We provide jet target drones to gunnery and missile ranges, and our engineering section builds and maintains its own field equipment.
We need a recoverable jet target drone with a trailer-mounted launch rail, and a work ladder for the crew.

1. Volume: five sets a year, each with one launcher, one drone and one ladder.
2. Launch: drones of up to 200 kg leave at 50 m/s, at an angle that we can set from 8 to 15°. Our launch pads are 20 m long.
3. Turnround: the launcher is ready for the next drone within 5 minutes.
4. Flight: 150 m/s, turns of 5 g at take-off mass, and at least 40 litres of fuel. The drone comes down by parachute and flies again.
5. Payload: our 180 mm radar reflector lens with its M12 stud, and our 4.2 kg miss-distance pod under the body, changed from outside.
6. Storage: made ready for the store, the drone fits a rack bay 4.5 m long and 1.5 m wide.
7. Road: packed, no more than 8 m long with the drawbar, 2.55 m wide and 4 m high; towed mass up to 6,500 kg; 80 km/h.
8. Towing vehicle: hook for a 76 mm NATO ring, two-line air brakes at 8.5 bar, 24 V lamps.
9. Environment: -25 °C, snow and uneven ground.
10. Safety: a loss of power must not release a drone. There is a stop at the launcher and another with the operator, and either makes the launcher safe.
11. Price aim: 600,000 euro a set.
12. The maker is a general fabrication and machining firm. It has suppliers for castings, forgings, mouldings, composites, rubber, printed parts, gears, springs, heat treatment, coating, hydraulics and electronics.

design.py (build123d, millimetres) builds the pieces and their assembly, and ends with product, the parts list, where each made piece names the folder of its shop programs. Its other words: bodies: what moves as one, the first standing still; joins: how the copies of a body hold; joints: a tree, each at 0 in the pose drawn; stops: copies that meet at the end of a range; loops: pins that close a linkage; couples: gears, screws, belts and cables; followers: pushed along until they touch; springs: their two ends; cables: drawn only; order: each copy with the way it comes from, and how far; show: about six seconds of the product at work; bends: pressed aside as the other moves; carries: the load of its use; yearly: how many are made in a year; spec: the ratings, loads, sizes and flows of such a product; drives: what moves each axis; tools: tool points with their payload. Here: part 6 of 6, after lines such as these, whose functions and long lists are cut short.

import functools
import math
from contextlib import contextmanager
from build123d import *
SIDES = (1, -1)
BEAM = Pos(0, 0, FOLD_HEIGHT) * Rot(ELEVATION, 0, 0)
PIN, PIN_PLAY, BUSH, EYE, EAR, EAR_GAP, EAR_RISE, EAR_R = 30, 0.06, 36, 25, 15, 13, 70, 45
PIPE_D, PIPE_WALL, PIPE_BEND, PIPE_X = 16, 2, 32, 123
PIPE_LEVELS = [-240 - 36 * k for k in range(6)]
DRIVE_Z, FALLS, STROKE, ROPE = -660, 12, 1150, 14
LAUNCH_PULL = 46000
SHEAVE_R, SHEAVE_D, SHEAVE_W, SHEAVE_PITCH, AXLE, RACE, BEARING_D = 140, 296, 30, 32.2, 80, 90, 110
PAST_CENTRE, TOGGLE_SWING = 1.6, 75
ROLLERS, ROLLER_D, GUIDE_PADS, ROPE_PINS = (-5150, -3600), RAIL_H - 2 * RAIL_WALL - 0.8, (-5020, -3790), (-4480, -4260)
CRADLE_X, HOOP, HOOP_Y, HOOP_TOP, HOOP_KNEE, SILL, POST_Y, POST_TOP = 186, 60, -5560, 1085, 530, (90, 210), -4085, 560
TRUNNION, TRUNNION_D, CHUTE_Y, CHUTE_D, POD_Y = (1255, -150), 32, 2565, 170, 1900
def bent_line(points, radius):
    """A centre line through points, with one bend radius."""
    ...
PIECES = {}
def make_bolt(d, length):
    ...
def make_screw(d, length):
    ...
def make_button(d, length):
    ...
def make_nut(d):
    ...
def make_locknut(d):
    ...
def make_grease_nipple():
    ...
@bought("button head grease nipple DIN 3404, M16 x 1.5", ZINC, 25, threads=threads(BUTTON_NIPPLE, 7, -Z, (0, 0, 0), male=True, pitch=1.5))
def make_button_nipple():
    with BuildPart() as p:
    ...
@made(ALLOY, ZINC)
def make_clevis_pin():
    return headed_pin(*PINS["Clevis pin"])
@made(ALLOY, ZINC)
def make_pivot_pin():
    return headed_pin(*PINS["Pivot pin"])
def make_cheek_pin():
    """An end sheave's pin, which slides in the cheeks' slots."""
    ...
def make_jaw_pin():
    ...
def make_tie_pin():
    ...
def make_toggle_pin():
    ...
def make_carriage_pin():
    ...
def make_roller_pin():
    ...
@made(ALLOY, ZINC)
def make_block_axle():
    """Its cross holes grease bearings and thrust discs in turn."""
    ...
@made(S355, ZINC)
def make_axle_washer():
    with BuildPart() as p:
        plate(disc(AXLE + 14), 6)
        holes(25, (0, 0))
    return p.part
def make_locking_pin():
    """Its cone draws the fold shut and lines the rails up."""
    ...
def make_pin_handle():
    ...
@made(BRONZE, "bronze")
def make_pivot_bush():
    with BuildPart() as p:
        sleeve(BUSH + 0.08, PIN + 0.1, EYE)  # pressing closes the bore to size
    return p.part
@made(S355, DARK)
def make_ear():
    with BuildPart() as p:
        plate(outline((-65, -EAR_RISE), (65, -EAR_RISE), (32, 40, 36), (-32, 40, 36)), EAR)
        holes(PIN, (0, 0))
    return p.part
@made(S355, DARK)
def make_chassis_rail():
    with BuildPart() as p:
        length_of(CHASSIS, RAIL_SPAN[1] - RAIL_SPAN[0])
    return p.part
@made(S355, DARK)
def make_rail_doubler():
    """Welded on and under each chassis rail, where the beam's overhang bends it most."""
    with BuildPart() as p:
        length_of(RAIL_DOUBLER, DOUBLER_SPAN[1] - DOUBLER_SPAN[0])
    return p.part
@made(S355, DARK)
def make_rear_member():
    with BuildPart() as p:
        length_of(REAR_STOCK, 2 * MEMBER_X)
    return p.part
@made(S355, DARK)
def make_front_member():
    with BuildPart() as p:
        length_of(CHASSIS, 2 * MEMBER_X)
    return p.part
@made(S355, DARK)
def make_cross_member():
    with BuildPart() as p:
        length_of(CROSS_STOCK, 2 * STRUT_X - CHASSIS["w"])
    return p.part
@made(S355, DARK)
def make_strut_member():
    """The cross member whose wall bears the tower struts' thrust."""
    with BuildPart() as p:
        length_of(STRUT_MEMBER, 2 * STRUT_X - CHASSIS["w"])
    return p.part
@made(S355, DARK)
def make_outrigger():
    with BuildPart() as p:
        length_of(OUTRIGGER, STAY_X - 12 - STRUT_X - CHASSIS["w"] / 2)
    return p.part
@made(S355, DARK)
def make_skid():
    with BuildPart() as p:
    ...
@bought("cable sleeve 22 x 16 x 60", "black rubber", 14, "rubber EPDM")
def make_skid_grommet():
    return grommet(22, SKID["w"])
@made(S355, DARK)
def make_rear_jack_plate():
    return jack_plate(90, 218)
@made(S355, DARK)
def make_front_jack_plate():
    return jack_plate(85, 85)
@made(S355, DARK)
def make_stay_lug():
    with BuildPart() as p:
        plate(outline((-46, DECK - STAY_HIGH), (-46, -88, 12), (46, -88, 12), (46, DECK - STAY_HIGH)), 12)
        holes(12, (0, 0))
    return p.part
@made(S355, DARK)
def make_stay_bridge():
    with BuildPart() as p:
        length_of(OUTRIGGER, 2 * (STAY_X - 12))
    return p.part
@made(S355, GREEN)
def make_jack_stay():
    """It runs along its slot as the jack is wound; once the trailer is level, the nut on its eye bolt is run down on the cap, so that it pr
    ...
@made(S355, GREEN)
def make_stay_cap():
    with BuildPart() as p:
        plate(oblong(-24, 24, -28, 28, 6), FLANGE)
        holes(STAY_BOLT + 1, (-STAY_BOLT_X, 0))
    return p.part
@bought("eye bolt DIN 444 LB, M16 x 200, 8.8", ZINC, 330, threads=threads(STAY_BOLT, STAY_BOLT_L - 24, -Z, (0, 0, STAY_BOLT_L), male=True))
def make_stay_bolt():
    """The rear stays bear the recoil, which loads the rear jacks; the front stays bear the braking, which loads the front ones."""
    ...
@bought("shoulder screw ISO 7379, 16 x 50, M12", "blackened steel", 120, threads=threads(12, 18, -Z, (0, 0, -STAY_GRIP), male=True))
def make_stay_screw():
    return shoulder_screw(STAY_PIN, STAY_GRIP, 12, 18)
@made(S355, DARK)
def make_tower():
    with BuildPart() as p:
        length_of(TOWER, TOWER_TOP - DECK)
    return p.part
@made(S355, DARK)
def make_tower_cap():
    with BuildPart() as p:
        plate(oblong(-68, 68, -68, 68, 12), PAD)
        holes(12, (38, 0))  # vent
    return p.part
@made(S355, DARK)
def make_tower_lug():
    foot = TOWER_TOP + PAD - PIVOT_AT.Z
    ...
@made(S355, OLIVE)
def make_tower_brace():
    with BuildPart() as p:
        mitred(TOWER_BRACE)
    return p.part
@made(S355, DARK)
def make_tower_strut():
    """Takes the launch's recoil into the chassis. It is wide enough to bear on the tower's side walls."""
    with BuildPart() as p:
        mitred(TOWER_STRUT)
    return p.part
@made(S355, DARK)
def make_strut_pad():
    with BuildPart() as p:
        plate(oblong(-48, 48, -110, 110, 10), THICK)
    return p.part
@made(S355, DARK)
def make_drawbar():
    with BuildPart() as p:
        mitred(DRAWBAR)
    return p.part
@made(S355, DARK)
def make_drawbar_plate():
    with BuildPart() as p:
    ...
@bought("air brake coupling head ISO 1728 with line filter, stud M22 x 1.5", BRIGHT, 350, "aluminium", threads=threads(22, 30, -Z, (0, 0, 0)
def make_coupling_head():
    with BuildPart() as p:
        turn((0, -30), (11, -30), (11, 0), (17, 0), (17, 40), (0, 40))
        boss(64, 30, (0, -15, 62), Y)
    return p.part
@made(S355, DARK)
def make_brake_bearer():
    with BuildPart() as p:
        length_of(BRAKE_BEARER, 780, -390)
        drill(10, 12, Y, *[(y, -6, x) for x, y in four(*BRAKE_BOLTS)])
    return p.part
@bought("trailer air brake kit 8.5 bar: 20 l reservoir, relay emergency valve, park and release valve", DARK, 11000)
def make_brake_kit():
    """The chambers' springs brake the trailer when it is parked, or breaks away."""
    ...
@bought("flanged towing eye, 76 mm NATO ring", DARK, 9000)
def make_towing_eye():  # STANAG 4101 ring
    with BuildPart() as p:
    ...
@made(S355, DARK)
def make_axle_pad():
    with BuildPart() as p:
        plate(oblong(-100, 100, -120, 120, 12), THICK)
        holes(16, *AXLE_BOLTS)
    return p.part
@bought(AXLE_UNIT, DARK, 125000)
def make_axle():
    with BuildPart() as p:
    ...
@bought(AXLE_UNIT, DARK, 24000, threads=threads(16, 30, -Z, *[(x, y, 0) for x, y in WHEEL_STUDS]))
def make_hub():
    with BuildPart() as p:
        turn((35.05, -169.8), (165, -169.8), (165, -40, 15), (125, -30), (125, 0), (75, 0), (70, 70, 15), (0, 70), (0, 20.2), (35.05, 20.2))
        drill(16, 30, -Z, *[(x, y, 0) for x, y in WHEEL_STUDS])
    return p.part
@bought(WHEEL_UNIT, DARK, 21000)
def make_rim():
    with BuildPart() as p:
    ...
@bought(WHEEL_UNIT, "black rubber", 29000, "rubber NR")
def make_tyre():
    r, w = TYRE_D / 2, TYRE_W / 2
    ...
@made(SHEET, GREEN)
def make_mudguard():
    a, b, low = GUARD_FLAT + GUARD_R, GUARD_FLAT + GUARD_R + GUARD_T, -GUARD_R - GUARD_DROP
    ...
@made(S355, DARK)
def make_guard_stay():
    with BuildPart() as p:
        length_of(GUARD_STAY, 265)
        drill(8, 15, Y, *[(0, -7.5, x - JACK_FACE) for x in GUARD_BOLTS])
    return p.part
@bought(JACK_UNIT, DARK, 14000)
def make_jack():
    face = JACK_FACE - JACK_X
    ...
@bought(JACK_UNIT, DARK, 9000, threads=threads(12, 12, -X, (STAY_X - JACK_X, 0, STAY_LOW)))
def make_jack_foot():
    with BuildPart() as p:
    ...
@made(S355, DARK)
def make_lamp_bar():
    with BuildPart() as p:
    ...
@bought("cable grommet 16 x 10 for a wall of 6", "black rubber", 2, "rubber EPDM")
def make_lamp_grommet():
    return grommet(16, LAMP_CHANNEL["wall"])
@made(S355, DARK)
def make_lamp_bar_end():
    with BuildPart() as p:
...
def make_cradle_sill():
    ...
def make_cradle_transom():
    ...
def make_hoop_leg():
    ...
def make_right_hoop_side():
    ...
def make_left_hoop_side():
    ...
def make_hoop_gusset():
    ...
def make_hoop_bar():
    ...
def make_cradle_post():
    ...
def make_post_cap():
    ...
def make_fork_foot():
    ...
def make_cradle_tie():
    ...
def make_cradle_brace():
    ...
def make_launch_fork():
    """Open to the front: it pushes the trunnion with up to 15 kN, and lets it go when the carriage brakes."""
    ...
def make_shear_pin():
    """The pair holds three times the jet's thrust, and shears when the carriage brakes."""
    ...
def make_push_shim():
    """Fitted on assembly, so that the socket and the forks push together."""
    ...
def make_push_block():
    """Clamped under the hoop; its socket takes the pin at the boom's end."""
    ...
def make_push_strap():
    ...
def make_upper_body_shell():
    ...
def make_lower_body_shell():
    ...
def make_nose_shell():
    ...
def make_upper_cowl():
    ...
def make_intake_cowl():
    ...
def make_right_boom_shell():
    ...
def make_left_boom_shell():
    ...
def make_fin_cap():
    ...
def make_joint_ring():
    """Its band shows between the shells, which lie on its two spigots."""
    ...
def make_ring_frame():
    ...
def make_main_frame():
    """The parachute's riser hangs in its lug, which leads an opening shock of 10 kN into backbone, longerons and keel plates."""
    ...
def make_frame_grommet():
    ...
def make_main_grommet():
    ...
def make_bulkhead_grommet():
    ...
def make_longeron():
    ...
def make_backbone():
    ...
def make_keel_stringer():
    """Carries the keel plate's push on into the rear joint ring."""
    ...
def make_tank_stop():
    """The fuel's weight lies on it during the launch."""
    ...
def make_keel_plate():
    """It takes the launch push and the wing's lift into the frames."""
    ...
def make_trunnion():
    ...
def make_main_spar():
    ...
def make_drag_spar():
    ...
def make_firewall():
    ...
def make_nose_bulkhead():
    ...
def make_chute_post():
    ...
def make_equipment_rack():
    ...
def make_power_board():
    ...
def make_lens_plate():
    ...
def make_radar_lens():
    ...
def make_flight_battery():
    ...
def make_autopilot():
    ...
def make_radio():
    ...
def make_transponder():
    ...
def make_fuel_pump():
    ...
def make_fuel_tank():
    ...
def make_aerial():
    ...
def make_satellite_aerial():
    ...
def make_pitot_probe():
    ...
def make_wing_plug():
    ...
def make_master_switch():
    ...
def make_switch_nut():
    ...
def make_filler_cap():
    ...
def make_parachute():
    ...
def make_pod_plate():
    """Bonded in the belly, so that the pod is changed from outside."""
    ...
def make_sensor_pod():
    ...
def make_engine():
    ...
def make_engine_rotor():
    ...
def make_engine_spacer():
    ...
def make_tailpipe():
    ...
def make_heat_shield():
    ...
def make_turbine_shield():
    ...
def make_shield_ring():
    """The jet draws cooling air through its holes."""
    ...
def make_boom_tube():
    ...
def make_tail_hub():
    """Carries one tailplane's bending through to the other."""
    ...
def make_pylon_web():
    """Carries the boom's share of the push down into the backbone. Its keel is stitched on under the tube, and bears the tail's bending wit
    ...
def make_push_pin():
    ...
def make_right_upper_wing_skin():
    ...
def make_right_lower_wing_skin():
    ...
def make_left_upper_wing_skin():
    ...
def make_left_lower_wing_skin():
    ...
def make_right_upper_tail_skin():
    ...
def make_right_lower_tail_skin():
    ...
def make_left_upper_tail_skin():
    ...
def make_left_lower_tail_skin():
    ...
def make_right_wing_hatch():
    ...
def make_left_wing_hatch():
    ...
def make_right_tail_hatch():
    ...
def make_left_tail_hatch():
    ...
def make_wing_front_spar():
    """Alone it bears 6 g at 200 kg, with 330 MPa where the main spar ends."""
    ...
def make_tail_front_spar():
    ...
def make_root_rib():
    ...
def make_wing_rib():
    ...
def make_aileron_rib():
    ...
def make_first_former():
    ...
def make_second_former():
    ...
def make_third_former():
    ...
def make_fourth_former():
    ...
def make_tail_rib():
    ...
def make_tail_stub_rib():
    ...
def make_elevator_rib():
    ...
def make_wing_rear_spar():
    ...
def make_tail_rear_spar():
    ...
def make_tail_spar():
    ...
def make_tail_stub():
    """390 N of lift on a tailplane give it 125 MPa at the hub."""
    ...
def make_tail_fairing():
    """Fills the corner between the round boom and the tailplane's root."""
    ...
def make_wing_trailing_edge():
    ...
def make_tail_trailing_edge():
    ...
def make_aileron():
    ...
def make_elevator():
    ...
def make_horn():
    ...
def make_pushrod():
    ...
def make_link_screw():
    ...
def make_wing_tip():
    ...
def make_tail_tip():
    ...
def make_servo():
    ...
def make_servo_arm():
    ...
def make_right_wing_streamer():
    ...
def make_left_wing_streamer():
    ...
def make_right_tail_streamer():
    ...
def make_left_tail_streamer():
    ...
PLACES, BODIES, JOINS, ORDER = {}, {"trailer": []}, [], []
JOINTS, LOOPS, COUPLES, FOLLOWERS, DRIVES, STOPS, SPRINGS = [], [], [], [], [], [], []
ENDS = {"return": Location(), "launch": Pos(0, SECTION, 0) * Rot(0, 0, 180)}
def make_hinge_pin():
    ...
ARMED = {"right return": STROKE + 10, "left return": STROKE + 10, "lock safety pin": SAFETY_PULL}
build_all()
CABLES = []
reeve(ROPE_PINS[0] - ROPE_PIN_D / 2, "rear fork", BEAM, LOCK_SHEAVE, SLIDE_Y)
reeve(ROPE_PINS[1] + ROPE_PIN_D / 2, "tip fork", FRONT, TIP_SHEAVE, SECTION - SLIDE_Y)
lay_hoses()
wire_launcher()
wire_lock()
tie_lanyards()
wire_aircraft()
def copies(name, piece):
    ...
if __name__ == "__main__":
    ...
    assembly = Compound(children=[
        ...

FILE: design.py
        *copies("Beam tie", make_beam_tie()),  # Beam tie
        *copies("Tie pin", make_tie_pin()),  # Tie pin
        *copies("Air receiver", make_air_receiver()),  # Air receiver
        *copies("Bolt M12x30", make_bolt(12, 30)),  # Bolt M12x30
        *copies("Inclinometer", make_inclinometer()),  # Inclinometer
        *copies("Rail", make_rail()),  # Rail
        *copies("Rail dowel", make_rail_dowel()),  # Rail dowel
        *copies("Rear top", make_rear_top()),  # Rear top
        *copies("Rear web", make_rear_web()),  # Rear web
        *copies("Buffer bulkhead", make_buffer_bulkhead()),  # Buffer bulkhead
        *copies("Rear bottom", make_rear_bottom()),  # Rear bottom
        *copies("Rear haunch", make_rear_haunch()),  # Rear haunch
        *copies("Hinge lug", make_hinge_lug()),  # Hinge lug
        *copies("Spine flange", make_spine_flange()),  # Spine flange
        *copies("Clamp strip", make_clamp_strip()),  # Clamp strip
        *copies("Lashing eye", make_lashing_eye()),  # Lashing eye
        *copies("Leg pad", make_leg_pad()),  # Leg pad
        *copies("Sheave buffer", make_sheave_buffer()),  # Sheave buffer
        *copies("Lock flange", make_lock_flange()),  # Lock flange
        *copies("Lock cheek", make_lock_cheek()),  # Lock cheek
        *copies("Spring pot", make_spring_pot()),  # Spring pot
        *copies("Pot cap", make_pot_cap()),  # Pot cap
        *copies("Rail gusset", make_rail_gusset()),  # Rail gusset
        *copies("Buffer plate", make_buffer_plate()),  # Buffer plate

        *copies("Sensor tab", make_sensor_tab()),  # Sensor tab
        *copies("Proximity switch", make_proximity_switch()),  # Proximity switch
        *copies("Sensor nut", make_sensor_nut()),  # Sensor nut
        *copies("Tension spring", make_tension_spring()),  # Tension spring
        *copies("Fork block", make_fork_block()),  # Fork block
        *copies("Fork stem", make_fork_stem()),  # Fork stem
        *copies("Fork plate", make_fork_plate()),  # Fork plate
        *copies("Fork keeper", make_fork_keeper()),  # Fork keeper
        *copies("Sheave hub", make_sheave_hub()),  # Sheave hub
        *copies("Cheek pin", make_cheek_pin()),  # Cheek pin
        *copies("Grease nipple", make_grease_nipple()),  # Grease nipple
        *copies("Lock jaw", make_lock_jaw()),  # Lock jaw
        *copies("Jaw bush", make_jaw_bush()),  # Jaw bush
        *copies("Tail pin", make_tail_pin()),  # Tail pin
        *copies("Toggle link", make_toggle_link()),  # Toggle link
        *copies("Jaw pin", make_jaw_pin()),  # Jaw pin
        *copies("Toggle pin", make_toggle_pin()),  # Toggle pin
        *copies("Locknut M16", make_locknut(16)),  # Locknut M16
        *copies("Release barrel", make_release_barrel()),  # Release barrel
        *copies("Release rod", make_release_rod()),  # Release rod
        *copies("Knee pin", make_knee_pin()),  # Knee pin
        *copies("Buffer", make_buffer()),  # Buffer
        *copies("Junction box", make_junction_box()),  # Junction box
        *copies("Screw M6x12", make_screw(6, 12)),  # Screw M6x12
        *copies("Release valve", make_release_valve()),  # Release valve
        *copies("Safety pin", make_safety_pin()),  # Safety pin
        *copies("Stud coupling", make_stud_coupling()),  # Stud coupling
        *copies("Lock feed pipe", make_lock_feed_pipe()),  # Lock feed pipe
        *copies("Pipe union", make_pipe_union()),  # Pipe union
        *copies("Lock return pipe", make_lock_return_pipe()),  # Lock return pipe
        *copies("Valve conduit", make_valve_conduit()),  # Valve conduit
        *copies("Sensor conduit", make_sensor_conduit()),  # Sensor conduit
        *copies("Leg feed pipe", make_leg_feed_pipe()),  # Leg feed pipe
        *copies("Leg return pipe", make_leg_return_pipe()),  # Leg return pipe
        *copies("Pipe clamp", make_pipe_clamp()),  # Pipe clamp
        *copies("Bolt M8x40", make_bolt(8, 40)),  # Bolt M8x40
        *copies("Drone switch", make_drone_switch()),  # Drone switch
        *copies("Carriage plate", make_carriage_plate()),  # Carriage plate
        *copies("Bearer", make_bearer()),  # Bearer
        *copies("Bearer sleeve", make_bearer_sleeve()),  # Bearer sleeve
        *copies("Carriage tie", make_carriage_tie()),  # Carriage tie
        *copies("Rope yoke", make_rope_yoke()),  # Rope yoke
        *copies("Striker", make_striker()),  # Striker
        *copies("Roller spacer", make_roller_spacer()),  # Roller spacer
        *copies("Roller", make_roller()),  # Roller
        *copies("Roller inner ring", make_roller_inner_ring()),  # Roller inner ring
        *copies("Roller outer ring", make_roller_outer_ring()),  # Roller outer ring
        *copies("Roller pin", make_roller_pin()),  # Roller pin
        *copies("Guide pad", make_guide_pad()),  # Guide pad
        *copies("Screw M8x50", make_screw(8, 50)),  # Screw M8x50
        *copies("Rope pin", make_rope_pin()),  # Rope pin
        *copies("Carriage pin", make_carriage_pin()),  # Carriage pin
        *copies("Locking pin", make_locking_pin()),  # Locking pin
        *copies("Pin handle", make_pin_handle()),  # Pin handle
        *copies("Pin stop", make_pin_stop()),  # Pin stop
        *copies("Bolt M10x22", make_bolt(10, 22)),  # Bolt M10x22
        *copies("Front top", make_front_top()),  # Front top
        *copies("Front web", make_front_web()),  # Front web
        *copies("Front bottom", make_front_bottom()),  # Front bottom
        *copies("Front haunch", make_front_haunch()),  # Front haunch
        *copies("Tip plate", make_tip_plate()),  # Tip plate
        *copies("Tip cheek", make_tip_cheek()),  # Tip cheek
        *copies("Tip stop", make_tip_stop()),  # Tip stop
        *copies("Tip rest", make_tip_rest()),  # Tip rest
        *copies("Front web rib", make_front_web_rib()),  # Front web rib
        *copies("Speed pickup", make_speed_pickup()),  # Speed pickup
        *copies("Screw M5x10", make_screw(5, 10)),  # Screw M5x10
        *copies("Web grommet", make_web_grommet()),  # Web grommet
        *copies("Leg barrel", make_leg_barrel()),  # Leg barrel
        *copies("Leg rod", make_leg_rod()),  # Leg rod
        *copies("Leg", make_leg()),  # Leg
        *copies("Leg cap", make_leg_cap()),  # Leg cap
        *copies("Leg tongue", make_leg_tongue()),  # Leg tongue
        *copies("Foot plate", make_foot_plate()),  # Foot plate
        *copies("Cradle transom", make_cradle_transom()),  # Cradle transom
        *copies("Transom tab", make_transom_tab()),  # Transom tab
        *copies("Cradle sill", make_cradle_sill()),  # Cradle sill
        *copies("Cradle pad", make_cradle_pad()),  # Cradle pad
        *copies("Hoop leg", make_hoop_leg()),  # Hoop leg
        *copies("Right hoop side", make_right_hoop_side()),  # Right hoop side
        *copies("Cradle post", make_cradle_post()),  # Cradle post
        *copies("Cradle brace", make_cradle_brace()),  # Cradle brace
        *copies("Cradle tie", make_cradle_tie()),  # Cradle tie
        *copies("Hoop gusset", make_hoop_gusset()),  # Hoop gusset
        *copies("Post cap", make_post_cap()),  # Post cap
        *copies("Left hoop side", make_left_hoop_side()),  # Left hoop side
        *copies("Hoop bar", make_hoop_bar()),  # Hoop bar
        *copies("Fork foot", make_fork_foot()),  # Fork foot
        *copies("Launch fork", make_launch_fork()),  # Launch fork
        *copies("Bolt M10x30", make_bolt(10, 30)),  # Bolt M10x30
        *copies("Push block", make_push_block()),  # Push block
        *copies("Push shim", make_push_shim()),  # Push shim
        *copies("Push strap", make_push_strap()),  # Push strap
        *copies("Bolt M8x90", make_bolt(8, 90)),  # Bolt M8x90
        *copies("Bolt M12x75", make_bolt(12, 75)),  # Bolt M12x75
        *copies("Bolt M10x150", make_bolt(10, 150)),  # Bolt M10x150
        *copies("Joint ring", make_joint_ring()),  # Joint ring
        *copies("Tank stop", make_tank_stop()),  # Tank stop
        *copies("Longeron", make_longeron()),  # Longeron
        *copies("Backbone", make_backbone()),  # Backbone
        *copies("Keel stringer", make_keel_stringer()),  # Keel stringer
        *copies("Ring frame", make_ring_frame()),  # Ring frame
        *copies("Main frame", make_main_frame()),  # Main frame
        *copies("Keel plate", make_keel_plate()),  # Keel plate
        *copies("Frame grommet", make_frame_grommet()),  # Frame grommet
        *copies("Main grommet", make_main_grommet()),  # Main grommet
        *copies("Upper body shell", make_upper_body_shell()),  # Upper body shell
        *copies("Aerial", make_aerial()),  # Aerial
        *copies("Nut M8", make_nut(8)),  # Nut M8
        *copies("Pitot probe", make_pitot_probe()),  # Pitot probe
        *copies("Master switch", make_master_switch()),  # Master switch
        *copies("Switch nut", make_switch_nut()),  # Switch nut
        *copies("Boom tube", make_boom_tube()),  # Boom tube
        *copies("Tail hub", make_tail_hub()),  # Tail hub
        *copies("Pylon web", make_pylon_web()),  # Pylon web
        *copies("Push pin", make_push_pin()),  # Push pin
        *copies("Button M10x40", make_button(10, 40)),  # Button M10x40
        *copies("Fuel tank", make_fuel_tank()),  # Fuel tank
        *copies("Filler cap", make_filler_cap()),  # Filler cap
        *copies("Lower body shell", make_lower_body_shell()),  # Lower body shell
        *copies("Pod plate", make_pod_plate()),  # Pod plate
        *copies("Sensor pod", make_sensor_pod()),  # Sensor pod
        *copies("Bolt M6x16", make_bolt(6, 16)),  # Bolt M6x16
        *copies("Trunnion", make_trunnion()),  # Trunnion
        *copies("Main spar", make_main_spar()),  # Main spar
        *copies("Drag spar", make_drag_spar()),  # Drag spar
        *copies("Engine", make_engine()),  # Engine
        *copies("Engine rotor", make_engine_rotor()),  # Engine rotor
        *copies("Engine spacer", make_engine_spacer()),  # Engine spacer
        *copies("Firewall", make_firewall()),  # Firewall
        *copies("Bulkhead grommet", make_bulkhead_grommet()),  # Bulkhead grommet
        *copies("Screw M8x110", make_screw(8, 110)),  # Screw M8x110
        *copies("Tailpipe", make_tailpipe()),  # Tailpipe
        *copies("Shield ring", make_shield_ring()),  # Shield ring
        *copies("Heat shield", make_heat_shield()),  # Heat shield
        *copies("Turbine shield", make_turbine_shield()),  # Turbine shield
        *copies("Button M5x8", make_button(5, 8)),  # Button M5x8
        *copies("Fuel pump", make_fuel_pump()),  # Fuel pump
        *copies("Screw M5x12", make_screw(5, 12)),  # Screw M5x12
        *copies("Screw M5x20", make_screw(5, 20)),  # Screw M5x20
        *copies("Parachute", make_parachute()),  # Parachute
        *copies("Nose bulkhead", make_nose_bulkhead()),  # Nose bulkhead
        *copies("Equipment rack", make_equipment_rack()),  # Equipment rack
        *copies("Lens plate", make_lens_plate()),  # Lens plate
        *copies("Chute post", make_chute_post()),  # Chute post
        *copies("Satellite aerial", make_satellite_aerial()),  # Satellite aerial
        *copies("Radar lens", make_radar_lens()),  # Radar lens
        *copies("Flight battery", make_flight_battery()),  # Flight battery
        *copies("Autopilot", make_autopilot()),  # Autopilot
        *copies("Radio", make_radio()),  # Radio
        *copies("Transponder", make_transponder()),  # Transponder
        *copies("Power board", make_power_board()),  # Power board
        *copies("Screw M10x220", make_screw(10, 220)),  # Screw M10x220
        *copies("Upper cowl", make_upper_cowl()),  # Upper cowl
        *copies("Intake cowl", make_intake_cowl()),  # Intake cowl
        *copies("Nose shell", make_nose_shell()),  # Nose shell
        *copies("Right boom shell", make_right_boom_shell()),  # Right boom shell
        *copies("Left boom shell", make_left_boom_shell()),  # Left boom shell
        *copies("Fin cap", make_fin_cap()),  # Fin cap
        *copies("Tail spar", make_tail_spar()),  # Tail spar
        *copies("Tail stub", make_tail_stub()),  # Tail stub
        *copies("Tail fairing", make_tail_fairing()),  # Tail fairing
        *copies("Tail rear spar", make_tail_rear_spar()),  # Tail rear spar
        *copies("Tail rib", make_tail_rib()),  # Tail rib
        *copies("Tail stub rib", make_tail_stub_rib()),  # Tail stub rib
        *copies("Elevator rib", make_elevator_rib()),  # Elevator rib
        *copies("Servo", make_servo()),  # Servo
        *copies("Servo arm", make_servo_arm()),  # Servo arm
        *copies("Screw M3x12", make_screw(3, 12)),  # Screw M3x12
        *copies("Tail front spar", make_tail_front_spar()),  # Tail front spar
        *copies("Right upper tail skin", make_right_upper_tail_skin()),  # Right upper tail skin
        *copies("Right lower tail skin", make_right_lower_tail_skin()),  # Right lower tail skin
        *copies("Right tail hatch", make_right_tail_hatch()),  # Right tail hatch
        *copies("Button M3x8", make_button(3, 8)),  # Button M3x8
        *copies("Tail trailing edge", make_tail_trailing_edge()),  # Tail trailing edge
        *copies("Hinge pin", make_hinge_pin()),  # Hinge pin
        *copies("Elevator", make_elevator()),  # Elevator
        *copies("Horn", make_horn()),  # Horn
        *copies("Tail tip", make_tail_tip()),  # Tail tip
        *copies("Pushrod", make_pushrod()),  # Pushrod
        *copies("Link screw", make_link_screw()),  # Link screw
        *copies("Wing rear spar", make_wing_rear_spar()),  # Wing rear spar
        *copies("Root rib", make_root_rib()),  # Root rib
        *copies("Wing rib", make_wing_rib()),  # Wing rib
        *copies("First former", make_first_former()),  # First former
        *copies("Second former", make_second_former()),  # Second former
        *copies("Third former", make_third_former()),  # Third former
        *copies("Fourth former", make_fourth_former()),  # Fourth former
        *copies("Aileron rib", make_aileron_rib()),  # Aileron rib
        *copies("Wing front spar", make_wing_front_spar()),  # Wing front spar
        *copies("Wing plug", make_wing_plug()),  # Wing plug
        *copies("Right upper wing skin", make_right_upper_wing_skin()),  # Right upper wing skin
        *copies("Right lower wing skin", make_right_lower_wing_skin()),  # Right lower wing skin
        *copies("Right wing hatch", make_right_wing_hatch()),  # Right wing hatch
        *copies("Wing trailing edge", make_wing_trailing_edge()),  # Wing trailing edge
        *copies("Aileron", make_aileron()),  # Aileron
        *copies("Wing tip", make_wing_tip()),  # Wing tip
        *copies("Left upper tail skin", make_left_upper_tail_skin()),  # Left upper tail skin
        *copies("Left lower tail skin", make_left_lower_tail_skin()),  # Left lower tail skin
        *copies("Left tail hatch", make_left_tail_hatch()),  # Left tail hatch
        *copies("Left upper wing skin", make_left_upper_wing_skin()),  # Left upper wing skin
        *copies("Left lower wing skin", make_left_lower_wing_skin()),  # Left lower wing skin
        *copies("Left wing hatch", make_left_wing_hatch()),  # Left wing hatch
        *copies("Shear pin", make_shear_pin()),  # Shear pin
        *copies("Right wing streamer", make_right_wing_streamer()),  # Right wing streamer
        *copies("Left wing streamer", make_left_wing_streamer()),  # Left wing streamer
        *copies("Right tail streamer", make_right_tail_streamer()),  # Right tail streamer
        *copies("Left tail streamer", make_left_tail_streamer()),  # Left tail streamer
        *copies("Ladder stile", make_ladder_stile()),  # Ladder stile
        *copies("Platform rung", make_platform_rung()),  # Platform rung
        *copies("Right knuckle", make_right_knuckle()),  # Right knuckle
        *copies("Ladder leg", make_ladder_leg()),  # Ladder leg
        *copies("Left knuckle", make_left_knuckle()),  # Left knuckle
        *copies("Upper rung", make_upper_rung()),  # Upper rung
        *copies("Middle rung", make_middle_rung()),  # Middle rung
        *copies("Lower rung", make_lower_rung()),  # Lower rung
        *copies("Ladder shoe", make_ladder_shoe()),  # Ladder shoe
    ])

SURFACES = ("right aileron", "left aileron", "right elevator", "left elevator")


def pipe_mouth(k, share):
    return list((BEAM * Pos(0, 0, PIPE_LEVELS[k]) * Pos(bent_line(pipe_points(k), PIPE_BEND) @ share)).position)


def turning(travel):
    """Degrees through which the rollers and sheaves turn while the carriage runs so far."""
    full = math.degrees(travel / SHEAVE_R)
    turns = {name: -math.degrees(2 * travel / ROLLER_D) for name in BODIES if name.endswith("roller")} | {"rear sheave": -full, "tip sheave": full}
    for k in range(FALLS - 1):
        for s, end in zip(SIDES, ENDS):
            turns[f"{'fixed' if k % 2 else 'moving'} {end} sheave {k // 2 + 1}"] = s * full * (FALLS - 1 - k) / FALLS
    return {name: round(angle) for name, angle in turns.items()}


product = {
    "name": "Jet target drone on a trailer-mounted pneumatic catapult",
    "yearly": 5,

    "pieces": PIECES,
    "bodies": BODIES,
    "joins": JOINS,
    "joints": JOINTS,
    "loops": LOOPS,
    "couples": COUPLES,
    "followers": FOLLOWERS,
    "stops": STOPS,
    "springs": SPRINGS,
    "bends": [["Sheave buffer-1", "Fork stem-1"]],
    "drives": DRIVES,
    "tools": [{"on": "Launch fork-1", "at": list((BEAM * Pos(TRUNNION_AT)).position), "payload_kg": 200}],
    # Launcher, 24 V: alternator (55 A) > battery (30 A fuse) > interlock board J1 (10 A fuse).
    #   J2 > controller logic, 0.5 A. Two channels run through the cabinet's stop button (J5) and the remote control's (J7), each to a force-guided relay.
    #   Their contacts in series feed J3 > the controller's working outputs, 3.7 A: either button stops the pump, shuts the oil valves and vents the air, and the lock stays closed.
    #   Their break contacts report back through J2; the controller starts nothing until it has seen both relays drop.
    #   The release output has a supply of its own: relays > arming key (J6) > firing key and launch button on the remote control (J8) > J4, 1.3 A.
    #   Controller > valve bank (lift, leg, return, air and vent coils, and on to the pack's run solenoid; 12 mm cable), > conduits > junction box > release valve (1.3 A);
    #   inputs: air and oil pressure and "rams withdrawn" (12 mm cable), home and toggle switches (conduit; the rams withdraw only when both are on), drone switch (conduit; while it sees no drone, the release stays off above 50 bar), inclinometer (6 mm), exit speed pickup (5 mm).
    # Road lamps, 24 V 2 A, from the towing vehicle through a lead with a 12-pole plug at the drawbar. Brakes, 8.5 bar: two coupling heads > brake kit > both chambers.
    # Oil, 200 bar: tank > pump > valve bank > lift struts, return rams, and through the pipes to the leg and the lock; each has its line back.
    # Air, 145 bar: compressor > valve bank (charge, relief, vent) > receiver > air main > launch cylinder < bottles; the last four are always open to each other.
    # Aircraft, 24 V: battery (20 A fuse) > master switch > power board J1, and a fuse for each branch: J2 > autopilot, radio and transponder, 1.7 A (3 A);
    #   J3 > engine controller and starter, 3 A (5 A); J4 > fuel pump, 3 A (5 A); J5 to J8 > the four servos, 1.5 A each (3 A).
    #   J2 to J8 have four poles: the autopilot commands servos, pump and engine over a CAN pair in the same leads, which run in braided sleeves.
    #   It feeds the sensor pod and works the parachute's latch; this has a cell of its own, and opens by itself if the autopilot falls silent.
    "cables": CABLES,
    "order": ORDER,
    "show": [
        {"move": {"elevation": 3, "leg": 9, "foot": 6, **ARMED}, "seconds": 1.5},
        {"move": {**dict(zip(SURFACES, (20, -20, 20, 20))), "engine": 720}, "seconds": 0.5},
        {"move": {**dict(zip(SURFACES, (-20, 20, -20, -20))), "engine": 2160}, "seconds": 0.6},
        {"move": {**dict.fromkeys(SURFACES, 0), "engine": 3600}, "seconds": 0.4},
        {"move": {"lock": TOGGLE_SWING, "engine": 4320}, "seconds": 0.3},
        {"move": {"launch": STROKE * FALLS, **turning(STROKE * FALLS), "engine": 7200}, "seconds": 2},
        {"move": {"flight": 3000, "engine": 9000}, "seconds": 0.6, "steady": True},
    ],
    "carries": [{"on": ["Launch fork-1", "Launch fork-2"], "newtons": 2000}],
    "spec": {
        "grams": 5110000,
        "size": [16700, None, None],
        "volts": 24,
        "flows": [{"of": "oil", "bar": 200, "in": pipe_mouth(k, 0.002), "out": pipe_mouth(k, 0.998), "bore": 10} for k in OIL_PIPES],
        "loads": [{"on": "Lock jaw-1", "newtons": LAUNCH_PULL, "way": list(Plane(BEAM).y_dir), "at": list((BEAM * Pos(0, CATCH[0] + PIN / 2, CATCH[1])).position)},
                  *[{"on": f"Launch fork-{k}", "newtons": 15000, "way": list(-Plane(BEAM).y_dir), "at": list((BEAM * Pos(TRUNNION_AT + Vector(s * CRADLE_X, -TRUNNION_D / 2))).position)} for k, s in enumerate(SIDES, 1)]],
    },
}
